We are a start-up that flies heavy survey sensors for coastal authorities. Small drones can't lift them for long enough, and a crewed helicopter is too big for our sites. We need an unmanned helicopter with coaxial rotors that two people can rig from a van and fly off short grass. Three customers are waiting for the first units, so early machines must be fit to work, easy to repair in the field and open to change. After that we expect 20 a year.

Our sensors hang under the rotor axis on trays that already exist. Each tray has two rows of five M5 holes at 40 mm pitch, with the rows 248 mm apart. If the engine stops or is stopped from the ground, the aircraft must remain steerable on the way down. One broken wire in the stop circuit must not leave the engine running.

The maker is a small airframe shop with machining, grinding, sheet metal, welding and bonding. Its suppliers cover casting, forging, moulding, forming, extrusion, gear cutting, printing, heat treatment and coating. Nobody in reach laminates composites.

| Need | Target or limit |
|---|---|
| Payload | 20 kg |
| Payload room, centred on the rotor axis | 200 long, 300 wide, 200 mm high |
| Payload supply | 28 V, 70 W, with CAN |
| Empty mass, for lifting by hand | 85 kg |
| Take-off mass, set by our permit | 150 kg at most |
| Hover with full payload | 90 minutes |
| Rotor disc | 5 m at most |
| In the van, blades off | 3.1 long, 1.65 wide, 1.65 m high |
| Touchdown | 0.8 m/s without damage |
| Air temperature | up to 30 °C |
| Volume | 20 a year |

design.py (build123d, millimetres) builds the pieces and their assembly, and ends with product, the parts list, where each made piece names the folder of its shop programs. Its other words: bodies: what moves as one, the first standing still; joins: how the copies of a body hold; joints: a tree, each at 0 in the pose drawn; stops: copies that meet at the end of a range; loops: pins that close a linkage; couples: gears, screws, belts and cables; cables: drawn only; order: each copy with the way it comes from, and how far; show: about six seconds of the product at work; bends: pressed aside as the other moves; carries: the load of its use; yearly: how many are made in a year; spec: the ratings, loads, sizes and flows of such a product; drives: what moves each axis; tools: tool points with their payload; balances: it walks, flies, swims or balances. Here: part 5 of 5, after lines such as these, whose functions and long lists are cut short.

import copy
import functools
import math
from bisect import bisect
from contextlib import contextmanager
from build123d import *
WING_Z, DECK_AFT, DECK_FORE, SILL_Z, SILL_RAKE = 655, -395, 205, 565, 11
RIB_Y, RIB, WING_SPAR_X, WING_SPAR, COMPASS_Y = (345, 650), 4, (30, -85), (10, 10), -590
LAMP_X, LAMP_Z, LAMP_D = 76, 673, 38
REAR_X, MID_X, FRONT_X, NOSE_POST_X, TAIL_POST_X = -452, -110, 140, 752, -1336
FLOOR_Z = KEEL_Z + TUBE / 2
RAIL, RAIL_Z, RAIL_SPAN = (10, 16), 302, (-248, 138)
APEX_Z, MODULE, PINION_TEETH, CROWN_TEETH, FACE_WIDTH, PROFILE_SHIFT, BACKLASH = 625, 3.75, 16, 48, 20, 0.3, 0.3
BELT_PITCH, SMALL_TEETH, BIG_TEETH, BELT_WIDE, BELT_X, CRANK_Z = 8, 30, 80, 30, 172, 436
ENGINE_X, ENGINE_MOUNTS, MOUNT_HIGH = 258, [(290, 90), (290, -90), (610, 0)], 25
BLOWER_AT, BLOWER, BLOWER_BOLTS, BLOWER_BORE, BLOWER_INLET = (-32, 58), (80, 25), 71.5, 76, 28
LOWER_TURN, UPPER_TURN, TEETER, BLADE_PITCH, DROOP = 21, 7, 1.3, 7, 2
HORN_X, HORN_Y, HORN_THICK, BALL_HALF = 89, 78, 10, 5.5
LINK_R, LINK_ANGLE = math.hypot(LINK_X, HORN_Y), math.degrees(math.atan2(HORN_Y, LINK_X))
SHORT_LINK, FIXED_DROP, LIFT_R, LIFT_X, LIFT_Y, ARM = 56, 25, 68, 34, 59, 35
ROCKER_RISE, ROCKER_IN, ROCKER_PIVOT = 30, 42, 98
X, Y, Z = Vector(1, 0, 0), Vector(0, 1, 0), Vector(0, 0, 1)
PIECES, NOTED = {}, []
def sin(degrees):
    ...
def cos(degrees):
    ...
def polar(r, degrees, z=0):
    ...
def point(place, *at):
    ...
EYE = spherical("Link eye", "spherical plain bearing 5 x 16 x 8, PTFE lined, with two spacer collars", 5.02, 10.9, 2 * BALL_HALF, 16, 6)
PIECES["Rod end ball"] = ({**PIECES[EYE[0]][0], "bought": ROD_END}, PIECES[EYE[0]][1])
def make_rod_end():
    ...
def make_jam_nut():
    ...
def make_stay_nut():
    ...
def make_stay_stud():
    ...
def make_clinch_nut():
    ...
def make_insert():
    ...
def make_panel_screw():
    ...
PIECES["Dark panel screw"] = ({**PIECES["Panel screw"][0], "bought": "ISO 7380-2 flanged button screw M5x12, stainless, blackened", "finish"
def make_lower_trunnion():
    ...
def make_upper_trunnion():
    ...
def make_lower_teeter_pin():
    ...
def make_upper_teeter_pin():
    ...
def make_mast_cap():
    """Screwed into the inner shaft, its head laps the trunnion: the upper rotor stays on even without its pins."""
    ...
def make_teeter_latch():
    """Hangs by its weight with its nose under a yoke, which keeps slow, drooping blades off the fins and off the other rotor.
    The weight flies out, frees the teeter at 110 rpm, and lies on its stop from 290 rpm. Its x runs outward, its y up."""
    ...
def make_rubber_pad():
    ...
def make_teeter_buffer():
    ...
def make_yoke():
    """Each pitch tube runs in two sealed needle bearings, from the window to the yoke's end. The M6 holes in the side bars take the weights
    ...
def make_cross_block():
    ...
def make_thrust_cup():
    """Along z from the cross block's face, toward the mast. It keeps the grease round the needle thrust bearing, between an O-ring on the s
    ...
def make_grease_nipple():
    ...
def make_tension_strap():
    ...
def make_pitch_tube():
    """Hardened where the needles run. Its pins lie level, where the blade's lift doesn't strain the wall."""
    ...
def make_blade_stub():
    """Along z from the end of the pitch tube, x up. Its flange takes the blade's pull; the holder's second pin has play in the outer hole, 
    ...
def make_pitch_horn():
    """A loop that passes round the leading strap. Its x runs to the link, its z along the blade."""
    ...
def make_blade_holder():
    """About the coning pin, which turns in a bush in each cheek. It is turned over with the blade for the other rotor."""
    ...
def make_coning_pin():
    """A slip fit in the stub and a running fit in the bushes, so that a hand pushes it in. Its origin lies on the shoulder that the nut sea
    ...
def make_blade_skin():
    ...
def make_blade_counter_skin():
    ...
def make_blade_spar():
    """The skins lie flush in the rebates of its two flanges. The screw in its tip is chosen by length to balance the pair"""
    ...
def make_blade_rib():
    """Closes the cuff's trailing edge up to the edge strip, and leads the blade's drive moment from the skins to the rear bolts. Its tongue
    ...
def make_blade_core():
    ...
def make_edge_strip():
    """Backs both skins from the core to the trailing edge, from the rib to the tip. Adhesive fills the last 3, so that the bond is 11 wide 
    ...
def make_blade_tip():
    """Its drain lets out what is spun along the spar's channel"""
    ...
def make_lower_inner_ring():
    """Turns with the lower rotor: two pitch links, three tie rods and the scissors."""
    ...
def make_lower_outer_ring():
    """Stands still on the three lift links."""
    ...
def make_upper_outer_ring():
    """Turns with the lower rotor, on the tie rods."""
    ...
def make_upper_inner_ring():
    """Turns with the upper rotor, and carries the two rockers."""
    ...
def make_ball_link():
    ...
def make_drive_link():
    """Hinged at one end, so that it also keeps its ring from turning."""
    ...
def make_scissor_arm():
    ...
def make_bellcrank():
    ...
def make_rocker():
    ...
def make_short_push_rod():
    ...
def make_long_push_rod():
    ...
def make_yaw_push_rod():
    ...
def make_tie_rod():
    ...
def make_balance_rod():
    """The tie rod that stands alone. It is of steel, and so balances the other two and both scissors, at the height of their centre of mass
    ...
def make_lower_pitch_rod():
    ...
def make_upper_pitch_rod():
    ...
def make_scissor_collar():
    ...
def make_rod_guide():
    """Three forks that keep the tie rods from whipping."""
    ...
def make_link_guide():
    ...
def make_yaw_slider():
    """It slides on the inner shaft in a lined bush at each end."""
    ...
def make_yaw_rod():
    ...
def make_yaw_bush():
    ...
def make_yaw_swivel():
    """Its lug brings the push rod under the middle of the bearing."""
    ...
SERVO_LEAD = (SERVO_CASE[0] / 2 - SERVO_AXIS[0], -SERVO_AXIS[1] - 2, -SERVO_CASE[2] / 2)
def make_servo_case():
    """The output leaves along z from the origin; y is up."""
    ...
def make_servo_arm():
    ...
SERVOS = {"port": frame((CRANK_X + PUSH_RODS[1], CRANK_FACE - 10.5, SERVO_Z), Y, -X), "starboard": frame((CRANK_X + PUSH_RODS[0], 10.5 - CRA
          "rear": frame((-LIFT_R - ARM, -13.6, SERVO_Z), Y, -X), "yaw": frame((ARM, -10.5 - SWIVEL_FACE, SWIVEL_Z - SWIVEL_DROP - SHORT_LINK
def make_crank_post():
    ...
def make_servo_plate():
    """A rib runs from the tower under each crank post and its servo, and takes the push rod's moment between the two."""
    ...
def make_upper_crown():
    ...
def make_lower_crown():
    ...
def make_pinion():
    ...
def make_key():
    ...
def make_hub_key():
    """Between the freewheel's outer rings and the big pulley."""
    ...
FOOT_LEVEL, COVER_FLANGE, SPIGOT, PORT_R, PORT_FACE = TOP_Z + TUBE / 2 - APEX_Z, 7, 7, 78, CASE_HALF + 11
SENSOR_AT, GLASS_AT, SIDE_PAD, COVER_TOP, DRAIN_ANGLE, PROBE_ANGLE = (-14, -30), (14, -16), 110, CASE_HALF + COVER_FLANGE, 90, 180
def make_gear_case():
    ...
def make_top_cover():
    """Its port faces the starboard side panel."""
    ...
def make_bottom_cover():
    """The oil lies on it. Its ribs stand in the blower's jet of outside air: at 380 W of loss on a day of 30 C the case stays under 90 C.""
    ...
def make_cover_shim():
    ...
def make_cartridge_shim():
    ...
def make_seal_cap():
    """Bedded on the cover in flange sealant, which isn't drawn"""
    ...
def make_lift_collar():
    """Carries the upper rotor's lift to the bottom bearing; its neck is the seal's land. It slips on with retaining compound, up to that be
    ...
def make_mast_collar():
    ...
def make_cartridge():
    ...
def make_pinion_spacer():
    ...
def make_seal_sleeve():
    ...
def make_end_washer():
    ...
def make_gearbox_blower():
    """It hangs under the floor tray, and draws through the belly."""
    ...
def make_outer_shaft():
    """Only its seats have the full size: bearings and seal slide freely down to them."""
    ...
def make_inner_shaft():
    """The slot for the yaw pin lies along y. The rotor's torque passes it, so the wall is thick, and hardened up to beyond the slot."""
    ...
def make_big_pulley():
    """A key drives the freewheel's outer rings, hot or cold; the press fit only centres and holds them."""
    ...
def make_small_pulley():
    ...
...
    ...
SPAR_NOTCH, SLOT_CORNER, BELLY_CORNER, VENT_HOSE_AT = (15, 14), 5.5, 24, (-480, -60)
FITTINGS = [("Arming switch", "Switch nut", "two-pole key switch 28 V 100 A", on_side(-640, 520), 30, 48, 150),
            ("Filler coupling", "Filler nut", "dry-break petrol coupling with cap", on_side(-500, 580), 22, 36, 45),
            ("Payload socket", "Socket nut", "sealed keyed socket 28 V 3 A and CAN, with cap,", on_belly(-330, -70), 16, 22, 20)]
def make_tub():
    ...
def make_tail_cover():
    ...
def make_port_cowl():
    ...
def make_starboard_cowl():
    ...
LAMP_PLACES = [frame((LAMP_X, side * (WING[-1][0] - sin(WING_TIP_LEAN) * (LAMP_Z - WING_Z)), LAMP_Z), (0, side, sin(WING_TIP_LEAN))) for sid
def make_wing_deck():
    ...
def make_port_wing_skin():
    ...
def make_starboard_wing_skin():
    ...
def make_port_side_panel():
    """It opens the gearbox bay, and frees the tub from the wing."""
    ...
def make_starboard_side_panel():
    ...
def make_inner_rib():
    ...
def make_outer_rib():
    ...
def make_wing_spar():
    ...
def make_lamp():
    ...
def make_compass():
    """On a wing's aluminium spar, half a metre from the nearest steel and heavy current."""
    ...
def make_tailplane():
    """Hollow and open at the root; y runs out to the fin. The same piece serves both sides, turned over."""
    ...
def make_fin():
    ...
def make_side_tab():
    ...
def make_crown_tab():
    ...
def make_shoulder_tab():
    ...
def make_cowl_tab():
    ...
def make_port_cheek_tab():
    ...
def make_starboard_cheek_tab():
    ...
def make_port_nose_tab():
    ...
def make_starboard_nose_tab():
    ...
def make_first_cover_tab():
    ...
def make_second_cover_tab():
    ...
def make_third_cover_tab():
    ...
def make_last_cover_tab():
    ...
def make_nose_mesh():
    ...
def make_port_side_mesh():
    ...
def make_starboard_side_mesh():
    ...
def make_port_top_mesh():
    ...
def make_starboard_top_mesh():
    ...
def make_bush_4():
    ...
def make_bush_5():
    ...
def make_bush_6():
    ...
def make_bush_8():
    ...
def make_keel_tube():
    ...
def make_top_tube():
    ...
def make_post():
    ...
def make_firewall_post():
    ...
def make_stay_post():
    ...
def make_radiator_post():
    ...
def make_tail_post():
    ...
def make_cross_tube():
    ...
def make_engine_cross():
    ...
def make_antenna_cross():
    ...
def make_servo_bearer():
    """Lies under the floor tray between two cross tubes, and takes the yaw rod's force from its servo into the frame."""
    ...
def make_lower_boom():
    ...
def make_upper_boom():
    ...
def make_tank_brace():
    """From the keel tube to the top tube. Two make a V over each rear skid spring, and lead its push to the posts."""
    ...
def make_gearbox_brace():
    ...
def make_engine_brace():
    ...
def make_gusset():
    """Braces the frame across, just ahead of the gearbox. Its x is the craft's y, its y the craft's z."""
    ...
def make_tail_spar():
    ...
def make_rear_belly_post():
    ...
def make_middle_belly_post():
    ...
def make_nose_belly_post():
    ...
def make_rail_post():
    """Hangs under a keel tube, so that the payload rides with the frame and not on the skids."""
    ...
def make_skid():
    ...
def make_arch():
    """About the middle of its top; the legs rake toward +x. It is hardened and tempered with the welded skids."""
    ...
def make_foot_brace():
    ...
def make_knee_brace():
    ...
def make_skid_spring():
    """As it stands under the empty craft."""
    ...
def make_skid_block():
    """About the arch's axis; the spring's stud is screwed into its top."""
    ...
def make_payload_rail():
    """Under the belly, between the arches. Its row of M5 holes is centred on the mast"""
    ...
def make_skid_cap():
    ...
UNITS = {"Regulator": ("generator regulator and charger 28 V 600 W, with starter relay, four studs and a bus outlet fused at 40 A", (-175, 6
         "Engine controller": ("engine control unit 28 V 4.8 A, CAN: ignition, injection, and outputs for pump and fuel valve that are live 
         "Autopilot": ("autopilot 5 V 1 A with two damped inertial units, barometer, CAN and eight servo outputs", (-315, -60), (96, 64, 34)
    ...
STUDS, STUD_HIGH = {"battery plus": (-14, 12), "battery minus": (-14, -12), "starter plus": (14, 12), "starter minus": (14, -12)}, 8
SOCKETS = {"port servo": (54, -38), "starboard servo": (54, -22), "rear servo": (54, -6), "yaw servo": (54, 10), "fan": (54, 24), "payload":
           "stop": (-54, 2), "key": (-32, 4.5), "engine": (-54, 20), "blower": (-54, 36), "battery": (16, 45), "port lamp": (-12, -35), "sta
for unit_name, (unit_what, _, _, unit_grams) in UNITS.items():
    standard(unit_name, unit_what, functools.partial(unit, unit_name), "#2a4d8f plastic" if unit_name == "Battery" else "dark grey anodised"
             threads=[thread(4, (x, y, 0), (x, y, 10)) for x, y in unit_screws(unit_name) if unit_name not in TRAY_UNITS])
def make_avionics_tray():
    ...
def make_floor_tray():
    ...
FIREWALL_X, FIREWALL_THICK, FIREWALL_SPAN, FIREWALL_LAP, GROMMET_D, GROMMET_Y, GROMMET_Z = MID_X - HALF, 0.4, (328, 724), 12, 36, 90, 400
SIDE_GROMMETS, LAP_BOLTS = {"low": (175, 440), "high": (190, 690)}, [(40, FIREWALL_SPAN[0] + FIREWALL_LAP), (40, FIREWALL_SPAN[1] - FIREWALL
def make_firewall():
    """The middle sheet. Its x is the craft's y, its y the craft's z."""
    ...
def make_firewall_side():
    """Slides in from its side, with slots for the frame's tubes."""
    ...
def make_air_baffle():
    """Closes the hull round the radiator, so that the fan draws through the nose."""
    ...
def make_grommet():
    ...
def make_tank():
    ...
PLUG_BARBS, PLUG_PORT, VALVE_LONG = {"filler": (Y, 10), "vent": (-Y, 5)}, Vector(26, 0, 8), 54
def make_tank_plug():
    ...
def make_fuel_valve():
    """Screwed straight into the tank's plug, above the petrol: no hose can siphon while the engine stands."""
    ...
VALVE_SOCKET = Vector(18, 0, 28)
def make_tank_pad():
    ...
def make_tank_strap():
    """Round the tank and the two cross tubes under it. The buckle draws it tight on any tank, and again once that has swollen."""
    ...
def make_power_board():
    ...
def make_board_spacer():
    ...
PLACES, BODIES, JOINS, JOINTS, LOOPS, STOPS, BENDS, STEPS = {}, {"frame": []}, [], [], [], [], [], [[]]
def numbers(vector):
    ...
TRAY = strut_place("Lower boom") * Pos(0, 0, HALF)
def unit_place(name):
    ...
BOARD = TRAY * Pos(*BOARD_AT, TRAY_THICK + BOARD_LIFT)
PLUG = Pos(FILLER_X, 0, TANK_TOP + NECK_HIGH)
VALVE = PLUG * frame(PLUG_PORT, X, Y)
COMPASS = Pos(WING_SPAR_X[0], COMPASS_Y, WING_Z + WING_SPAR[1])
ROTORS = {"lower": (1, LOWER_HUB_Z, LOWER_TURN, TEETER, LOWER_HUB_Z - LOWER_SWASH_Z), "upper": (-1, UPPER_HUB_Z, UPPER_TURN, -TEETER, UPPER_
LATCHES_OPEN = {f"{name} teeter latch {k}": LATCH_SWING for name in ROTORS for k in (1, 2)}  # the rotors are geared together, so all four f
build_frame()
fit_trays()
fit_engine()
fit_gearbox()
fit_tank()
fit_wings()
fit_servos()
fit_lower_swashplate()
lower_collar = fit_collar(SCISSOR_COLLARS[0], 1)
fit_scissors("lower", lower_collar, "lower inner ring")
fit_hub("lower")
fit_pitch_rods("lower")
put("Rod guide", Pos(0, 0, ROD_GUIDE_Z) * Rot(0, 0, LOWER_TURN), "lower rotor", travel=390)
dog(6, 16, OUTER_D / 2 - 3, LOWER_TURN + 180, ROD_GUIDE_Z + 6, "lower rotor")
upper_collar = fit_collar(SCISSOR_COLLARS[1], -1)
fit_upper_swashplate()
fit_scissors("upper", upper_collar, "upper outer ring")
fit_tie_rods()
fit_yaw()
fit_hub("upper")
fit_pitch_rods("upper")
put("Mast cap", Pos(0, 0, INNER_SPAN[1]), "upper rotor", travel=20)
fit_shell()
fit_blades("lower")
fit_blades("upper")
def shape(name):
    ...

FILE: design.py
# ---------------------------------------------------------------- cables and hoses
def cable(d, *points, finish="black rubber"):
    """It leaves each end straight toward the next point."""
    points = [Vector(p) for p in points]
    ways = [(b - a).normalized() for a, b in zip(points, points[1:])]
    headings = [ways[0], *((a + b).normalized() for a, b in zip(ways, ways[1:])), ways[-1]]
    stops = [["frame", numbers(p), numbers(heading)] for p, heading in zip(points, headings)]
    return {"d": d, "finish": finish, "through": [stop for k, stop in enumerate(stops) if k not in (1, len(stops) - 2)]}


def from_board(name):
    return [point(BOARD, *SOCKETS[name], z) for z in (9, 20)]


def to_unit(name, y=0):
    long, _, high = UNITS[name][2]
    return [point(unit_place(name), long / 2 + x, y, high / 2) for x in (15, 7)]


def over_tray(*spots):
    return [point(TRAY, *spot) for spot in spots]


def past_tank(side, k):
    """Lane k of a bundle, from the avionics bay under the tank's edge and through the firewall."""
    lane = Vector(0, side * GROMMET_Y, GROMMET_Z) + (Vector(0, cos(60 * k), sin(60 * k)) * 8.5 if k < 6 else Vector())
    return [lane + Vector(-520, 0, 50), *(lane + Vector(x, side * 9, -6) for x in (-425, -200)), *(lane + X * x for x in (-130, -108))]


def up_to_servo(name, k, turn):
    lead, gap = point(SERVOS[name], SERVO_LEAD), polar(46.5, turn)
    rise = [(-80 + 7 * k, -98 - 3 * k, 450), (-104 + 5 * k, -84 - 5 * k, 600), (-104 + 5 * k, -84 - 5 * k, 675)] + ([(-20, -80 + 7 * k, 705), (62, -48 + 9 * k, 712)] if lead.X > 0 else [])
    return [*rise, gap + Z * 742, gap + Z * 762, polar(66, turn, 776), Vector(lead.X - math.copysign(20, lead.X), lead.Y, 775), lead - Z * 8, lead]


def through_side(side, which, y=0, z=0):
    """A lane through one of the grommets in the firewall's side sheets."""
    at = Vector(FIREWALL_X, side * (SIDE_GROMMETS[which][0] + y), SIDE_GROMMETS[which][1] + z)
    return [at - X * 22, at + X * 16]


def beside_tank(side, y, z):
    """From the avionics bay, outside the frame, to the engine bay."""
    lane = through_side(side, "low", y, z)
    return [Vector(-520, side * (135 + y), 480 + z), lane[0] - X * 290, *lane]


def into_wing(side, y, z):
    return [(-560, side * (60 + y), 600 + z), (-470, side * (150 + y), 690 + z), *through_side(side, "high", y, z)]


def to_lamp(side):
    lamp = LAMP_PLACES[side < 0]
    return [*into_wing(side, 7, 3), (LAMP_X - 30, side * 270, 684), *((LAMP_X, side * y, WING_Z + 10) for y in RIB_Y), point(lamp, 0, 0, -20), point(lamp, 0, 0, -12)]


def to_fitting(k, x=0, y=0):
    _, _, _, place, _, length, _ = FITTINGS[k]
    return [point(place, x, y, -length - z) for z in (10, 0)]


def to_stud(name):
    return [point(unit_place("Regulator"), *STUDS[name], UNITS["Regulator"][2][2] + STUD_HIGH + z) for z in (10, 0)]


def from_plug(name):
    return [point(PLUG, 0, 0, PLUG_PORT.Z) + PLUG_BARBS[name][0] * reach for reach in (34, 44)]


def to_starter(y, z):
    return [(120, 168 + y, 440 + z), (330, 125 + y, 446 + z), *((ENGINE_X + x, 84, 446 + 1.6 * z) for x in (170, 190))]


YAW_LEAD, SENSOR_END = point(SERVOS["yaw"], SERVO_LEAD), Vector(SENSOR_AT[0], -SIDE_PAD - 21, APEX_Z + SENSOR_AT[1])
VENT_END, PROBE_END, BLOWER_LEAD = on_belly(*VENT_HOSE_AT), Vector(-PORT_R, 0, APEX_Z - PORT_FACE - 24), Vector(BLOWER_AT[0] - BLOWER[0] / 2, BLOWER_AT[1] + 24, FLOOR_Z - 8)
# Cables are tied to the frame every 150 mm. Those of 6.5 are single cores of 10 mm2, the others hold all the cores of their circuit; cores, plugs and ties aren't drawn
# Battery, 80 A fuse: through the arming switch's first pole to the regulator. There the starter, 70 A for seconds, hangs on its relay, and the generator, 21 A in three cores of 4 mm2, joins in.
# 28 V bus, 28 A at most: from the regulator's 40 A fuse, in two cores of 6 mm2, to the power board.
#   Four servos, 3 A each: a fuse each, and a three-core lead with the autopilot's signal. Fan 7.2 A, payload 3 A, radio 0.4 A, termination receiver 0.05 A: a fuse each. Two lamps: one fuse.
#   Engine controller 4.8 A and gearbox blower 0.5 A: a fuse each, behind the stop transistor. It conducts only while the arming switch's second pole and the termination receiver's contact are both closed,
#   so the key, a stop command, a dead receiver and a broken lead each stop the engine.
#   Fuel pump 1.5 A and fuel valve 0.3 A: from the engine controller, which drops both half a second after the crank has stopped.
# 5 V, 1.3 A: from the board's converter to the autopilot alone, which feeds the satellite receiver, the compass, the speed sensor and the gearbox's oil probe.
# Commands: from the radio to the autopilot, from there by CAN to the payload, and to the engine controller, which works the throttle and the starter relay.
CABLES = [
    cable(6.5, *to_unit("Battery", 8)[::-1], *over_tray((-440, 14, 62), (-330, 90, 80)), *to_fitting(0, 7), finish="red rubber"),
    cable(6.5, *to_fitting(0, -7)[::-1], *over_tray((-195, 125, 108)), *to_stud("battery plus"), finish="red rubber"),
    cable(6.5, *to_unit("Battery", -8)[::-1], *over_tray((-390, -4, 62), (-240, 30, 84)), *to_stud("battery minus")),
    cable(4, *to_fitting(0, 0, 8)[::-1], *over_tray((-230, 60, 118), (-206, -35, 70)), *from_board("key")[::-1]),
    cable(10, *to_unit("Regulator", 1)[::-1], *over_tray((-76, 40, 50), (-104, -2, 72)), *from_board("battery")[::-1], finish="red rubber"),
    cable(6.5, *to_stud("starter plus")[::-1], *over_tray((-125, 95, 80)), *beside_tank(1, 5, 6), *to_starter(5, 6), finish="red rubber"),
    cable(6.5, *to_stud("starter minus")[::-1], *over_tray((-123, 85, 80)), *beside_tank(1, 5, -6), *to_starter(5, -6)),
    cable(9, *to_unit("Regulator", 13)[::-1], *over_tray((-101, 88, 27)), *beside_tank(1, -6, 0), (120, 162, 440), (250, 125, 440), *((ENGINE_X + 40, y, CRANK_Z) for y in (70, 54))),
    cable(7, *to_unit("Engine controller", 7)[::-1], *over_tray((-212, 82, 42), (-150, 126, 64)), *past_tank(1, 2), (-20, 86, 450), (FRONT_X, 86, 462), (220, 88, 495), (CYLINDERS[0] - 76, 0, 560), (CYLINDERS[0] - 56, 0, 560)),
    cable(4, *from_board("engine"), *over_tray((-224, 11, 53)), *to_unit("Engine controller", -14)),
    cable(4, *to_unit("Autopilot", 7)[::-1], *over_tray((-229, -20, 32), (-230, 30, 34)), *to_unit("Engine controller", -8)),
    cable(4, *to_unit("Engine controller", -2)[::-1], *over_tray((-222, 34, 34), (-135, 10, 40), (-108, 32, 24)), *to_unit("Regulator", -13)),
    cable(4, *to_unit("Autopilot", 1)[::-1], *over_tray((-238, -64, 60), (-362, -58, 54)), *to_unit("Radio", 6)),
    cable(6, *from_board("autopilot"), *over_tray((-192, -28, 91)), *to_unit("Autopilot", -12)),
    cable(4, *from_board("stop"), *over_tray((-270, -10, 58), (-370, 40, 50)), *to_unit("Termination receiver")),
    cable(4, *from_board("radio"), *over_tray((-290, -45, 62), (-362, -72, 54)), *to_unit("Radio", -6)),
    cable(4, *to_unit("Autopilot", -5)[::-1], *over_tray((-242, -104, 52), (-400, -108, 45), (-680, -106, 30), (-725, -20, 10)), *to_unit("Satellite receiver")),
    cable(4, *to_unit("Autopilot", -8)[::-1], *over_tray((-228, -74, 79)), *into_wing(-1, -3, -5), (-35, -270, 680), (-12, -RIB_Y[0], WING_Z + 10), (10, COMPASS_Y + 90, WING_Z + 24), *(point(COMPASS, 0, y, 5) for y in (26, 16))),
    cable(3, *to_unit("Autopilot", 12)[::-1], *over_tray((-235, -40, 62), (-110, -60, 62)), *past_tank(-1, 6), (-30, -104, 420), (10, -150, 500), (-14, -156, 575), SENSOR_END - Y * 8, SENSOR_END),
    cable(4, *to_unit("Autopilot", 4)[::-1], *over_tray((-224, -52, 68), (-100, -44, 62)), (-480, -40, 400), (-455, -62, 347), (-380, -82, 349), (-345, -78, 366), *to_fitting(2, 0, 3.5)),
    cable(4, *from_board("payload"), *over_tray((-80, -24, 45)), (-480, -30, 392), (-455, -52, 347), (-368, -82, 357), (-341, -76, 366), *to_fitting(2, 0, -3.5)),
    *(cable(5, *from_board(f"{name} servo"), *past_tank(-1, k + 1), *up_to_servo(name, k, turn)) for k, (name, turn) in enumerate((("starboard", -12), ("port", 12), ("rear", 196)))),
    cable(5, *from_board("yaw servo"), *past_tank(-1, 5), (-62, -80, 396), (-32, -72, 380), (-8, -51, 338), (YAW_LEAD.X - 6, -36, 346), YAW_LEAD - Z * 8, YAW_LEAD),
    cable(6, *from_board("fan"), *over_tray((-90, -70, 70)), *beside_tank(-1, 0, 0), (120, -168, 440), (520, -150, 425), (620, -100, 412), *((RADIATOR_X - x, *FAN_PLUG) for x in (32, 12))),
    cable(4, *to_unit("Engine controller", 13)[::-1], *over_tray((-218, 94, 42), (-154, 136, 62)), *past_tank(1, 0), (-12, 108, 404), (122, 108, 408), *to_unit("Fuel pump", 8)),
    cable(3, *to_unit("Engine controller", 17.5)[::-1], *over_tray((-228, 98, 50)), (-560, 100, 600), (-480, 78, 722), (-380, 66, 738), point(VALVE, VALVE_SOCKET + X * 12), point(VALVE, VALVE_SOCKET)),
    cable(4, *from_board("blower"), *past_tank(1, 4), (-92, 84, 378), BLOWER_LEAD - X * 8, BLOWER_LEAD),
    cable(3, *to_unit("Autopilot", 15)[::-1], *over_tray((-235, -32, 62), (-110, -52, 62)), *past_tank(-1, 0), (-76, -60, 420), (-78, -12, 490), PROBE_END - Z * 10, PROBE_END),
    *(cable(3, *from_board(f"{name} lamp"), *to_lamp(side)) for name, side in (("port", 1), ("starboard", -1))),
    # Petrol: filled and vented outside the hull, and fire-sleeved ahead of the firewall
    cable(14, *from_plug("filler"), (-444, 115, 695), (-494, 173, 609), *to_fitting(1), finish="yellow rubber"),
    cable(7, *from_plug("vent"), (-428, -78, 718), (-484, -54, 678), (-468, -56, 424), point(VENT_END, 0, 0, -20), *(point(VENT_END, 0, 0, z) for z in (2, 12)), finish="yellow rubber"),
    cable(9, *(point(VALVE, 0, 0, VALVE_LONG + z) for z in (0, 10)), (-225, 105, 712), *through_side(1, "high", -4, -2), (-70, 176, 680), (-32, 176, 630), (-48, 120, 520), (-40, 74, 430), (-1, 70, FLOOR_Z + 24), (14, 70, FLOOR_Z + 24), finish="yellow rubber"),
    cable(9, *to_unit("Fuel pump", -7)[::-1], (126, 48, 403), (125, 10, 419), (FRONT_X, -85, 462), (258, -85, 498), (CYLINDERS[0] - 40, -70, 515), (CYLINDERS[0] - 24, -70, 515), finish="yellow rubber"),
    *(cable(22, start, start + X * 10, (RADIATOR_X - 40, *neck), (RADIATOR_X - 30, *neck), finish="blue rubber")
      for start, neck in zip((Vector(CYLINDERS[1] + 80, 0, 630), Vector(ENGINE_X + 344, -30, 470)), RADIATOR_NECKS)),
]


def flight(rotor, collective, nose=0, roll=0, yaw=0, teeter=0, cone=3.9):
    """Joint values for a flight command: the blades' pitch, the swashplates' tilt, and the upper blades' extra pitch, in degrees."""
    lift, front, mix = HORN_Y * sin(collective - BLADE_PITCH), -LIFT_X * sin(nose), (ROCKER_PIVOT - ROCKER_IN) / (LINK_R - ROCKER_PIVOT)
    strokes = {"port": front + LIFT_Y * sin(roll), "starboard": front - LIFT_Y * sin(roll), "rear": LIFT_R * sin(nose), "yaw": -mix * HORN_Y * sin(yaw)}
    servos = {f"{name} servo": round(math.degrees(math.asin((lift + stroke) / ARM)), 1) for name, stroke in strokes.items()}
    return {"lower rotor": rotor, **servos, "lower teeter": teeter, "upper teeter": -teeter, **LATCHES_OPEN,
            **{f"{name} blade {k}": cone for name in ROTORS for k in (1, 2)}}


if __name__ == "__main__":
    assembly = Compound(children=[
        *[at * make_keel_tube() for at in PLACES["Keel tube"]],  # Keel tube
        *[at * make_bush_8() for at in PLACES["Bush 8"]],  # Bush 8
        *[at * make_bush_4() for at in PLACES["Bush 4"]],  # Bush 4
        *[at * make_cross_tube() for at in PLACES["Cross tube"]],  # Cross tube
        *[at * make_engine_cross() for at in PLACES["Engine cross"]],  # Engine cross
        *[at * make_bush_6() for at in PLACES["Bush 6"]],  # Bush 6
        *[at * make_servo_bearer() for at in PLACES["Servo bearer"]],  # Servo bearer
        *[at * make_post() for at in PLACES["Post"]],  # Post
        *[at * make_firewall_post() for at in PLACES["Firewall post"]],  # Firewall post
        *[at * make_radiator_post() for at in PLACES["Radiator post"]],  # Radiator post
        *[at * make_bush_5() for at in PLACES["Bush 5"]],  # Bush 5
        *[at * make_gusset() for at in PLACES["Gusset"]],  # Gusset
        *[at * make_top_tube() for at in PLACES["Top tube"]],  # Top tube
        *[at * make_tank_brace() for at in PLACES["Tank brace"]],  # Tank brace
        *[at * make_gearbox_brace() for at in PLACES["Gearbox brace"]],  # Gearbox brace
        *[at * make_engine_brace() for at in PLACES["Engine brace"]],  # Engine brace
        *[at * make_lower_boom() for at in PLACES["Lower boom"]],  # Lower boom
        *[at * make_upper_boom() for at in PLACES["Upper boom"]],  # Upper boom
        *[at * make_tail_post() for at in PLACES["Tail post"]],  # Tail post
        *[at * make_rail_post() for at in PLACES["Rail post"]],  # Rail post
        *[at * make_stay_post() for at in PLACES["Stay post"]],  # Stay post
        *[at * make_antenna_cross() for at in PLACES["Antenna cross"]],  # Antenna cross
        *[at * make_tail_spar() for at in PLACES["Tail spar"]],  # Tail spar
        *[at * make_rear_belly_post() for at in PLACES["Rear belly post"]],  # Rear belly post
        *[at * make_middle_belly_post() for at in PLACES["Middle belly post"]],  # Middle belly post
        *[at * make_nose_belly_post() for at in PLACES["Nose belly post"]],  # Nose belly post
        *[at * make_skid_block() for at in PLACES["Skid block"]],  # Skid block
        *[at * make_skid_spring() for at in PLACES["Skid spring"]],  # Skid spring
        *[at * shape("Screw M8x25") for at in PLACES["Screw M8x25"]],  # Screw M8x25
        *[at * make_floor_tray() for at in PLACES["Floor tray"]],  # Floor tray
        *[at * shape("Screw M4x25") for at in PLACES["Screw M4x25"]],  # Screw M4x25
        *[at * shape("Lock nut M4") for at in PLACES["Lock nut M4"]],  # Lock nut M4
        *[at * make_gearbox_blower() for at in PLACES["Gearbox blower"]],  # Gearbox blower
        *[at * shape("Screw M4x10") for at in PLACES["Screw M4x10"]],  # Screw M4x10
        *[at * make_avionics_tray() for at in PLACES["Avionics tray"]],  # Avionics tray
        *[at * make_clinch_nut() for at in PLACES["Clinch nut"]],  # Clinch nut
        *[at * make_firewall_side() for at in PLACES["Firewall side"]],  # Firewall side
        *[at * make_grommet() for at in PLACES["Grommet"]],  # Grommet
        *[at * make_firewall() for at in PLACES["Firewall"]],  # Firewall
        *[at * shape("Screw M4x8") for at in PLACES["Screw M4x8"]],  # Screw M4x8
        *[at * shape("Regulator") for at in PLACES["Regulator"]],  # Regulator
        *[at * shape("Engine controller") for at in PLACES["Engine controller"]],  # Engine controller
        *[at * shape("Autopilot") for at in PLACES["Autopilot"]],  # Autopilot
        *[at * shape("Termination receiver") for at in PLACES["Termination receiver"]],  # Termination receiver
        *[at * shape("Radio") for at in PLACES["Radio"]],  # Radio
        *[at * shape("Battery") for at in PLACES["Battery"]],  # Battery
        *[at * shape("Fuel pump") for at in PLACES["Fuel pump"]],  # Fuel pump
        *[at * shape("Satellite receiver") for at in PLACES["Satellite receiver"]],  # Satellite receiver
        *[at * make_board_spacer() for at in PLACES["Board spacer"]],  # Board spacer
        *[at * shape("Screw M3x5") for at in PLACES["Screw M3x5"]],  # Screw M3x5
        *[at * make_power_board() for at in PLACES["Power board"]],  # Power board
        *[at * make_servo_case() for at in PLACES["Servo case"]],  # Servo case
        *[at * make_servo_arm() for at in PLACES["Servo arm"]],  # Servo arm
        *[at * make_engine_mount() for at in PLACES["Engine mount"]],  # Engine mount
        *[at * shape("Screw M6x25") for at in PLACES["Screw M6x25"]],  # Screw M6x25
        *[at * make_engine() for at in PLACES["Engine"]],  # Engine
        *[at * make_crankshaft() for at in PLACES["Crankshaft"]],  # Crankshaft
        *[at * make_clutch() for at in PLACES["Clutch"]],  # Clutch
        *[at * shape("Screw M10x30") for at in PLACES["Screw M10x30"]],  # Screw M10x30
        *[at * make_small_pulley() for at in PLACES["Small pulley"]],  # Small pulley
        *[at * make_pulley_spindle() for at in PLACES["Pulley spindle"]],  # Pulley spindle
        *[at * shape("Screw M6x45") for at in PLACES["Screw M6x45"]],  # Screw M6x45
        *[at * make_belt_stay() for at in PLACES["Belt stay"]],  # Belt stay
        *[at * shape("Bearing 6004 inner") for at in PLACES["Bearing 6004 inner"]],  # Bearing 6004 inner
        *[at * shape("Bearing 6004 outer") for at in PLACES["Bearing 6004 outer"]],  # Bearing 6004 outer
        *[at * shape("Snap ring SB42") for at in PLACES["Snap ring SB42"]],  # Snap ring SB42
        *[at * shape("Snap ring SW20") for at in PLACES["Snap ring SW20"]],  # Snap ring SW20
        *[at * make_stay_stud() for at in PLACES["Stay stud"]],  # Stay stud
        *[at * make_stay_nut() for at in PLACES["Stay nut"]],  # Stay nut
        *[at * shape("Screw M6x20") for at in PLACES["Screw M6x20"]],  # Screw M6x20
        *[at * make_stay_link() for at in PLACES["Stay link"]],  # Stay link
        *[at * shape("Screw M5x10") for at in PLACES["Screw M5x10"]],  # Screw M5x10
        *[at * shape("Screw M5x30") for at in PLACES["Screw M5x30"]],  # Screw M5x30
        *[at * shape("Lock nut M5") for at in PLACES["Lock nut M5"]],  # Lock nut M5
        *[at * make_silencer() for at in PLACES["Silencer"]],  # Silencer
        *[at * shape("Screw M6x16") for at in PLACES["Screw M6x16"]],  # Screw M6x16
        *[at * make_tail_pipe() for at in PLACES["Tail pipe"]],  # Tail pipe
        *[at * make_air_baffle() for at in PLACES["Air baffle"]],  # Air baffle
        *[at * make_radiator() for at in PLACES["Radiator"]],  # Radiator
        *[at * shape("Screw M5x25") for at in PLACES["Screw M5x25"]],  # Screw M5x25
        *[at * make_bottom_cover() for at in PLACES["Bottom cover"]],  # Bottom cover
        *[at * make_cover_shim() for at in PLACES["Cover shim"]],  # Cover shim
        *[at * shape("O ring 189x2") for at in PLACES["O ring 189x2"]],  # O ring 189x2
        *[at * shape("Drain plug") for at in PLACES["Drain plug"]],  # Drain plug
        *[at * shape("Oil probe") for at in PLACES["Oil probe"]],  # Oil probe
        *[at * shape("Bearing 3205 inner") for at in PLACES["Bearing 3205 inner"]],  # Bearing 3205 inner
        *[at * shape("Bearing 3205 outer") for at in PLACES["Bearing 3205 outer"]],  # Bearing 3205 outer
        *[at * make_seal_cap() for at in PLACES["Seal cap"]],  # Seal cap
        *[at * shape("Lip seal 32x45") for at in PLACES["Lip seal 32x45"]],  # Lip seal 32x45
        *[at * shape("Screw M5x20") for at in PLACES["Screw M5x20"]],  # Screw M5x20
        *[at * make_inner_shaft() for at in PLACES["Inner shaft"]],  # Inner shaft
        *[at * shape("Dowel 4x6") for at in PLACES["Dowel 4x6"]],  # Dowel 4x6
        *[at * make_lower_crown() for at in PLACES["Lower crown"]],  # Lower crown
        *[at * shape("Dog screw M8x12") for at in PLACES["Dog screw M8x12"]],  # Dog screw M8x12
        *[at * make_lift_collar() for at in PLACES["Lift collar"]],  # Lift collar
        *[at * make_yaw_bush() for at in PLACES["Yaw bush"]],  # Yaw bush
        *[at * make_gear_case() for at in PLACES["Gear case"]],  # Gear case
        *[at * shape("Screw M5x16") for at in PLACES["Screw M5x16"]],  # Screw M5x16
        *[at * make_cartridge() for at in PLACES["Cartridge"]],  # Cartridge
        *[at * make_cartridge_shim() for at in PLACES["Cartridge shim"]],  # Cartridge shim
        *[at * shape("O ring 69x2") for at in PLACES["O ring 69x2"]],  # O ring 69x2
        *[at * shape("Bearing 6005 inner") for at in PLACES["Bearing 6005 inner"]],  # Bearing 6005 inner
        *[at * shape("Bearing 6005 outer") for at in PLACES["Bearing 6005 outer"]],  # Bearing 6005 outer
        *[at * make_pinion() for at in PLACES["Pinion"]],  # Pinion
        *[at * make_pinion_spacer() for at in PLACES["Pinion spacer"]],  # Pinion spacer
        *[at * make_seal_sleeve() for at in PLACES["Seal sleeve"]],  # Seal sleeve
        *[at * shape("Lip seal 30x47") for at in PLACES["Lip seal 30x47"]],  # Lip seal 30x47
        *[at * make_stay_collar() for at in PLACES["Stay collar"]],  # Stay collar
        *[at * shape("Dog screw M6x10") for at in PLACES["Dog screw M6x10"]],  # Dog screw M6x10
        *[at * make_key() for at in PLACES["Key"]],  # Key
        *[at * make_big_pulley() for at in PLACES["Big pulley"]],  # Big pulley
        *[at * make_freewheel() for at in PLACES["Freewheel"]],  # Freewheel
        *[at * make_hub_key() for at in PLACES["Hub key"]],  # Hub key
        *[at * make_end_washer() for at in PLACES["End washer"]],  # End washer
        *[at * shape("Lock washer") for at in PLACES["Lock washer"]],  # Lock washer
        *[at * shape("Screw M8x20") for at in PLACES["Screw M8x20"]],  # Screw M8x20
        *[at * make_outer_shaft() for at in PLACES["Outer shaft"]],  # Outer shaft
        *[at * shape("Needle bearing") for at in PLACES["Needle bearing"]],  # Needle bearing
        *[at * make_upper_crown() for at in PLACES["Upper crown"]],  # Upper crown
        *[at * shape("Bearing 6008 inner") for at in PLACES["Bearing 6008 inner"]],  # Bearing 6008 inner
        *[at * shape("Bearing 6008 outer") for at in PLACES["Bearing 6008 outer"]],  # Bearing 6008 outer
        *[at * make_top_cover() for at in PLACES["Top cover"]],  # Top cover
        *[at * shape("Lip seal 40x55") for at in PLACES["Lip seal 40x55"]],  # Lip seal 40x55
        *[at * shape("Bearing 61908 inner") for at in PLACES["Bearing 61908 inner"]],  # Bearing 61908 inner
        *[at * shape("Bearing 61908 outer") for at in PLACES["Bearing 61908 outer"]],  # Bearing 61908 outer
        *[at * make_mast_collar() for at in PLACES["Mast collar"]],  # Mast collar
        *[at * shape("Breather") for at in PLACES["Breather"]],  # Breather
        *[at * shape("Screw M8x40") for at in PLACES["Screw M8x40"]],  # Screw M8x40
        *[at * shape("Lock nut M8") for at in PLACES["Lock nut M8"]],  # Lock nut M8
        *[at * shape("Speed sensor") for at in PLACES["Speed sensor"]],  # Speed sensor
        *[at * shape("Sight glass") for at in PLACES["Sight glass"]],  # Sight glass
        *[at * make_belt() for at in PLACES["Belt"]],  # Belt
        *[at * make_rubber_pad() for at in PLACES["Rubber pad"]],  # Rubber pad
        *[at * make_tank_pad() for at in PLACES["Tank pad"]],  # Tank pad
        *[at * make_tank() for at in PLACES["Tank"]],  # Tank
        *[at * make_tank_plug() for at in PLACES["Tank plug"]],  # Tank plug
        *[at * make_fuel_valve() for at in PLACES["Fuel valve"]],  # Fuel valve
        *[at * make_tank_strap() for at in PLACES["Tank strap"]],  # Tank strap
        *[at * make_wing_deck() for at in PLACES["Wing deck"]],  # Wing deck
        *[at * make_crown_tab() for at in PLACES["Crown tab"]],  # Crown tab
        *[at * make_insert() for at in PLACES["Insert"]],  # Insert
        *[at * make_shoulder_tab() for at in PLACES["Shoulder tab"]],  # Shoulder tab
        *[at * make_wing_spar() for at in PLACES["Wing spar"]],  # Wing spar
        *[at * make_inner_rib() for at in PLACES["Inner rib"]],  # Inner rib
        *[at * make_outer_rib() for at in PLACES["Outer rib"]],  # Outer rib

        *[at * make_lamp() for at in PLACES["Lamp"]],  # Lamp
        *[at * make_compass() for at in PLACES["Compass"]],  # Compass
        *[at * make_servo_plate() for at in PLACES["Servo plate"]],  # Servo plate
        *[at * shape("Screw M4x20") for at in PLACES["Screw M4x20"]],  # Screw M4x20
        *[at * shape("Screw M4x12") for at in PLACES["Screw M4x12"]],  # Screw M4x12
        *[at * make_crank_post() for at in PLACES["Crank post"]],  # Crank post
        *[at * shape("Screw M5x12") for at in PLACES["Screw M5x12"]],  # Screw M5x12
        *[at * make_bellcrank() for at in PLACES["Bellcrank"]],  # Bellcrank
        *[at * shape("Plain bush 10x8") for at in PLACES["Plain bush 10x8"]],  # Plain bush 10x8
        *[at * shape("Shoulder screw 10x8") for at in PLACES["Shoulder screw 10x8"]],  # Shoulder screw 10x8
        *[at * make_long_push_rod() for at in PLACES["Long push rod"]],  # Long push rod
        *[at * shape("Plain bush 6x6") for at in PLACES["Plain bush 6x6"]],  # Plain bush 6x6
        *[at * shape("Shoulder screw 6x6") for at in PLACES["Shoulder screw 6x6"]],  # Shoulder screw 6x6
        *[at * make_short_push_rod() for at in PLACES["Short push rod"]],  # Short push rod
        *[at * make_lower_inner_ring() for at in PLACES["Lower inner ring"]],  # Lower inner ring
        *[at * shape("Swash bearing 40 ball") for at in PLACES["Swash bearing 40 ball"]],  # Swash bearing 40 ball
        *[at * shape("Swash bearing 40 race") for at in PLACES["Swash bearing 40 race"]],  # Swash bearing 40 race
        *[at * shape("Snap ring SB62") for at in PLACES["Snap ring SB62"]],  # Snap ring SB62
        *[at * make_lower_outer_ring() for at in PLACES["Lower outer ring"]],  # Lower outer ring
        *[at * shape("Bearing 61814 inner") for at in PLACES["Bearing 61814 inner"]],  # Bearing 61814 inner
        *[at * shape("Bearing 61814 outer") for at in PLACES["Bearing 61814 outer"]],  # Bearing 61814 outer
        *[at * shape("Snap ring SB90") for at in PLACES["Snap ring SB90"]],  # Snap ring SB90
        *[at * shape("Snap ring SW70") for at in PLACES["Snap ring SW70"]],  # Snap ring SW70
        *[at * make_ball_link() for at in PLACES["Ball link"]],  # Ball link
        *[at * shape("Link eye ball") for at in PLACES["Link eye ball"]],  # Link eye ball
        *[at * shape("Link eye race") for at in PLACES["Link eye race"]],  # Link eye race
        *[at * shape("Safety washer") for at in PLACES["Safety washer"]],  # Safety washer
        *[at * make_drive_link() for at in PLACES["Drive link"]],  # Drive link
        *[at * make_scissor_collar() for at in PLACES["Scissor collar"]],  # Scissor collar
        *[at * make_scissor_arm() for at in PLACES["Scissor arm"]],  # Scissor arm
        *[at * shape("Plain bush 6x8") for at in PLACES["Plain bush 6x8"]],  # Plain bush 6x8
        *[at * shape("Shoulder screw 6x8") for at in PLACES["Shoulder screw 6x8"]],  # Shoulder screw 6x8
        *[at * make_lower_trunnion() for at in PLACES["Lower trunnion"]],  # Lower trunnion
        *[at * make_teeter_buffer() for at in PLACES["Teeter buffer"]],  # Teeter buffer
        *[at * shape("Spring pin 3x14") for at in PLACES["Spring pin 3x14"]],  # Spring pin 3x14
        *[at * make_teeter_latch() for at in PLACES["Teeter latch"]],  # Teeter latch
        *[at * shape("Plain bush 6x5") for at in PLACES["Plain bush 6x5"]],  # Plain bush 6x5
        *[at * shape("Screw M6x30") for at in PLACES["Screw M6x30"]],  # Screw M6x30
        *[at * make_yoke() for at in PLACES["Yoke"]],  # Yoke
        *[at * shape("Flanged bush 12") for at in PLACES["Flanged bush 12"]],  # Flanged bush 12
        *[at * shape("Feathering bearing") for at in PLACES["Feathering bearing"]],  # Feathering bearing
        *[at * shape("Horn washer") for at in PLACES["Horn washer"]],  # Horn washer
        *[at * make_pitch_tube() for at in PLACES["Pitch tube"]],  # Pitch tube
        *[at * make_pitch_horn() for at in PLACES["Pitch horn"]],  # Pitch horn
        *[at * shape("Spring pin 5x32") for at in PLACES["Spring pin 5x32"]],  # Spring pin 5x32
        *[at * make_blade_stub() for at in PLACES["Blade stub"]],  # Blade stub
        *[at * shape("Spring pin 5x20") for at in PLACES["Spring pin 5x20"]],  # Spring pin 5x20
        *[at * shape("O ring 39x2") for at in PLACES["O ring 39x2"]],  # O ring 39x2
        *[at * shape("Thrust bearing cage") for at in PLACES["Thrust bearing cage"]],  # Thrust bearing cage
        *[at * shape("Thrust bearing washer") for at in PLACES["Thrust bearing washer"]],  # Thrust bearing washer
        *[at * make_cross_block() for at in PLACES["Cross block"]],  # Cross block
        *[at * shape("Flanged bush 25") for at in PLACES["Flanged bush 25"]],  # Flanged bush 25
        *[at * make_thrust_cup() for at in PLACES["Thrust cup"]],  # Thrust cup
        *[at * shape("O ring 25x2") for at in PLACES["O ring 25x2"]],  # O ring 25x2
        *[at * make_grease_nipple() for at in PLACES["Grease nipple"]],  # Grease nipple
        *[at * make_tension_strap() for at in PLACES["Tension strap"]],  # Tension strap
        *[at * shape("Shear bolt M8x30") for at in PLACES["Shear bolt M8x30"]],  # Shear bolt M8x30
        *[at * make_lower_teeter_pin() for at in PLACES["Lower teeter pin"]],  # Lower teeter pin
        *[at * make_lower_pitch_rod() for at in PLACES["Lower pitch rod"]],  # Lower pitch rod
        *[at * make_jam_nut() for at in PLACES["Jam nut"]],  # Jam nut
        *[at * make_rod_end() for at in PLACES["Rod end"]],  # Rod end
        *[at * shape("Rod end ball") for at in PLACES["Rod end ball"]],  # Rod end ball
        *[at * make_rod_guide() for at in PLACES["Rod guide"]],  # Rod guide
        *[at * shape("Dog screw M6x16") for at in PLACES["Dog screw M6x16"]],  # Dog screw M6x16
        *[at * make_upper_inner_ring() for at in PLACES["Upper inner ring"]],  # Upper inner ring
        *[at * shape("Swash bearing 25 ball") for at in PLACES["Swash bearing 25 ball"]],  # Swash bearing 25 ball
        *[at * shape("Swash bearing 25 race") for at in PLACES["Swash bearing 25 race"]],  # Swash bearing 25 race
        *[at * make_upper_outer_ring() for at in PLACES["Upper outer ring"]],  # Upper outer ring
        *[at * shape("Bearing 61810 inner") for at in PLACES["Bearing 61810 inner"]],  # Bearing 61810 inner
        *[at * shape("Bearing 61810 outer") for at in PLACES["Bearing 61810 outer"]],  # Bearing 61810 outer
        *[at * shape("Snap ring SB65") for at in PLACES["Snap ring SB65"]],  # Snap ring SB65
        *[at * shape("Snap ring SW50") for at in PLACES["Snap ring SW50"]],  # Snap ring SW50
        *[at * make_rocker() for at in PLACES["Rocker"]],  # Rocker
        *[at * shape("Plain bush 8x8") for at in PLACES["Plain bush 8x8"]],  # Plain bush 8x8
        *[at * shape("Shoulder screw 8x8") for at in PLACES["Shoulder screw 8x8"]],  # Shoulder screw 8x8
        *[at * make_balance_rod() for at in PLACES["Balance rod"]],  # Balance rod
        *[at * make_tie_rod() for at in PLACES["Tie rod"]],  # Tie rod
        *[at * make_yaw_slider() for at in PLACES["Yaw slider"]],  # Yaw slider
        *[at * shape("Slider bush") for at in PLACES["Slider bush"]],  # Slider bush
        *[at * make_link_guide() for at in PLACES["Link guide"]],  # Link guide
        *[at * shape("Screw M4x16") for at in PLACES["Screw M4x16"]],  # Screw M4x16
        *[at * make_yaw_rod() for at in PLACES["Yaw rod"]],  # Yaw rod
        *[at * shape("Dowel 4x45") for at in PLACES["Dowel 4x45"]],  # Dowel 4x45
        *[at * make_yaw_swivel() for at in PLACES["Yaw swivel"]],  # Yaw swivel
        *[at * shape("Bearing 635 inner") for at in PLACES["Bearing 635 inner"]],  # Bearing 635 inner
        *[at * shape("Bearing 635 outer") for at in PLACES["Bearing 635 outer"]],  # Bearing 635 outer
        *[at * shape("Snap ring SB19") for at in PLACES["Snap ring SB19"]],  # Snap ring SB19
        *[at * make_yaw_push_rod() for at in PLACES["Yaw push rod"]],  # Yaw push rod
        *[at * make_upper_trunnion() for at in PLACES["Upper trunnion"]],  # Upper trunnion
        *[at * make_upper_teeter_pin() for at in PLACES["Upper teeter pin"]],  # Upper teeter pin
        *[at * make_upper_pitch_rod() for at in PLACES["Upper pitch rod"]],  # Upper pitch rod
        *[at * make_mast_cap() for at in PLACES["Mast cap"]],  # Mast cap
        *[at * make_tub() for at in PLACES["Tub"]],  # Tub
        *[at * make_cowl_tab() for at in PLACES["Cowl tab"]],  # Cowl tab
        *[at * make_port_cheek_tab() for at in PLACES["Port cheek tab"]],  # Port cheek tab
        *[at * make_starboard_cheek_tab() for at in PLACES["Starboard cheek tab"]],  # Starboard cheek tab
        *[at * make_port_nose_tab() for at in PLACES["Port nose tab"]],  # Port nose tab
        *[at * make_starboard_nose_tab() for at in PLACES["Starboard nose tab"]],  # Starboard nose tab
        *[at * make_side_tab() for at in PLACES["Side tab"]],  # Side tab
        *[at * make_first_cover_tab() for at in PLACES["First cover tab"]],  # First cover tab
        *[at * make_second_cover_tab() for at in PLACES["Second cover tab"]],  # Second cover tab
        *[at * make_third_cover_tab() for at in PLACES["Third cover tab"]],  # Third cover tab
        *[at * make_last_cover_tab() for at in PLACES["Last cover tab"]],  # Last cover tab
        *[at * shape("Arming switch") for at in PLACES["Arming switch"]],  # Arming switch
        *[at * shape("Switch nut") for at in PLACES["Switch nut"]],  # Switch nut
        *[at * shape("Filler coupling") for at in PLACES["Filler coupling"]],  # Filler coupling
        *[at * shape("Filler nut") for at in PLACES["Filler nut"]],  # Filler nut
        *[at * shape("Payload socket") for at in PLACES["Payload socket"]],  # Payload socket
        *[at * shape("Socket nut") for at in PLACES["Socket nut"]],  # Socket nut
        *[at * make_panel_screw() for at in PLACES["Panel screw"]],  # Panel screw
        *[at * make_port_wing_skin() for at in PLACES["Port wing skin"]],  # Port wing skin
        *[at * make_port_side_panel() for at in PLACES["Port side panel"]],  # Port side panel
        *[at * make_payload_rail() for at in PLACES["Payload rail"]],  # Payload rail
        *[at * make_starboard_wing_skin() for at in PLACES["Starboard wing skin"]],  # Starboard wing skin
        *[at * make_starboard_side_panel() for at in PLACES["Starboard side panel"]],  # Starboard side panel
        *[at * shape("Dark panel screw") for at in PLACES["Dark panel screw"]],  # Dark panel screw
        *[at * make_skid() for at in PLACES["Skid"]],  # Skid
        *[at * make_arch() for at in PLACES["Arch"]],  # Arch
        *[at * make_foot_brace() for at in PLACES["Foot brace"]],  # Foot brace
        *[at * make_knee_brace() for at in PLACES["Knee brace"]],  # Knee brace
        *[at * shape("Tube plug 22") for at in PLACES["Tube plug 22"]],  # Tube plug 22
        *[at * make_skid_cap() for at in PLACES["Skid cap"]],  # Skid cap
        *[at * make_tail_cover() for at in PLACES["Tail cover"]],  # Tail cover
        *[at * make_tailplane() for at in PLACES["Tailplane"]],  # Tailplane
        *[at * make_fin() for at in PLACES["Fin"]],  # Fin
        *[at * make_port_cowl() for at in PLACES["Port cowl"]],  # Port cowl
        *[at * make_starboard_cowl() for at in PLACES["Starboard cowl"]],  # Starboard cowl
        *[at * make_port_side_mesh() for at in PLACES["Port side mesh"]],  # Port side mesh
        *[at * make_starboard_side_mesh() for at in PLACES["Starboard side mesh"]],  # Starboard side mesh
        *[at * make_port_top_mesh() for at in PLACES["Port top mesh"]],  # Port top mesh
        *[at * make_starboard_top_mesh() for at in PLACES["Starboard top mesh"]],  # Starboard top mesh
        *[at * make_nose_mesh() for at in PLACES["Nose mesh"]],  # Nose mesh
        *[at * make_blade_holder() for at in PLACES["Blade holder"]],  # Blade holder
        *[at * shape("Flanged bush 12x15") for at in PLACES["Flanged bush 12x15"]],  # Flanged bush 12x15
        *[at * make_coning_pin() for at in PLACES["Coning pin"]],  # Coning pin
        *[at * shape("Lock nut M10") for at in PLACES["Lock nut M10"]],  # Lock nut M10
        *[at * shape("Shoulder screw 10x50") for at in PLACES["Shoulder screw 10x50"]],  # Shoulder screw 10x50
        *[at * make_blade_spar() for at in PLACES["Blade spar"]],  # Blade spar
        *[at * make_blade_rib() for at in PLACES["Blade rib"]],  # Blade rib
        *[at * make_blade_skin() for at in PLACES["Blade skin"]],  # Blade skin
        *[at * make_blade_core() for at in PLACES["Blade core"]],  # Blade core
        *[at * make_edge_strip() for at in PLACES["Edge strip"]],  # Edge strip
        *[at * make_blade_counter_skin() for at in PLACES["Blade counter skin"]],  # Blade counter skin
        *[at * make_blade_tip() for at in PLACES["Blade tip"]],  # Blade tip
        *[at * shape("Shear bolt M6x35") for at in PLACES["Shear bolt M6x35"]],  # Shear bolt M6x35
        *[at * shape("Lock nut M6") for at in PLACES["Lock nut M6"]],  # Lock nut M6
    ])

product = {
    "name": "Aerob coaxial unmanned helicopter",
    "yearly": 20,
    "balances": True,
    "pieces": {name: PIECES[name][0] for name in PLACES},
    "bodies": BODIES,
    "joins": JOINS,
    "joints": JOINTS,
    "stops": STOPS,
    "bends": BENDS,
    "loops": LOOPS,
    "couples": [
        {"follows": "pinion", "drive": "lower rotor", "ratio": -CROWN_TEETH / PINION_TEETH, "between": ["Pinion-1", "Upper crown-1"]},
        {"follows": "upper rotor", "drive": "pinion", "ratio": -PINION_TEETH / CROWN_TEETH, "between": ["Lower crown-1", "Pinion-1"]},
        {"follows": "crankshaft", "drive": "pinion", "between": ["Small pulley-1", "Big pulley-1"], "belt": "Belt-1"},
    ],
    "drives": [
        {"joint": "lower rotor", "by": ["Engine-1", "Crankshaft-1"], "rated": 275, "peak": 325, "speed": 3970},  # the torque of both rotors, through 8:1
        *({"joint": f"{name} servo", "by": [f"Servo case-{k}", f"Servo arm-{k}"], "rated": 8, "peak": 15, "speed": 150} for k, name in enumerate(("yaw", "port", "starboard", "rear"), 1)),
    ],
    "tools": [{"on": "Payload rail-1", "at": [0, 0, RAIL_Z - RAIL[1] / 2], "payload_kg": 20}],  # the payload is screwed under both rails, below the mast
    "cables": CABLES,
    "order": STEPS[0],
    "show": [
        {"move": flight(90, 0, cone=0), "seconds": 0.8},
        {"move": flight(270, 14, yaw=-4), "seconds": 0.8, "steady": True},
        {"move": flight(450, 14, nose=4.5, teeter=-4), "seconds": 0.8, "steady": True},
        {"move": flight(630, 14, nose=4.5, teeter=4), "seconds": 0.8, "steady": True},
        {"move": flight(810, 7, roll=3.5, yaw=4, teeter=-2), "seconds": 0.8, "steady": True},
        {"move": flight(990, 0, nose=-3.5), "seconds": 0.8, "steady": True},
        {"move": flight(1170, 0, nose=-3.5), "seconds": 0.8, "steady": True},
        {"move": flight(1350, 0, yaw=4), "seconds": 0.8, "steady": True},
    ],
    "carries": [{"on": ["Payload rail-1", "Payload rail-2"], "newtons": 200}],
    "spec": {
        "grams": 85000,
        "volts": 28,
        "loads": [{"joint": "lower rotor", "newton_metres": 165}, {"joint": "upper rotor", "newton_metres": 165}],
    },
}
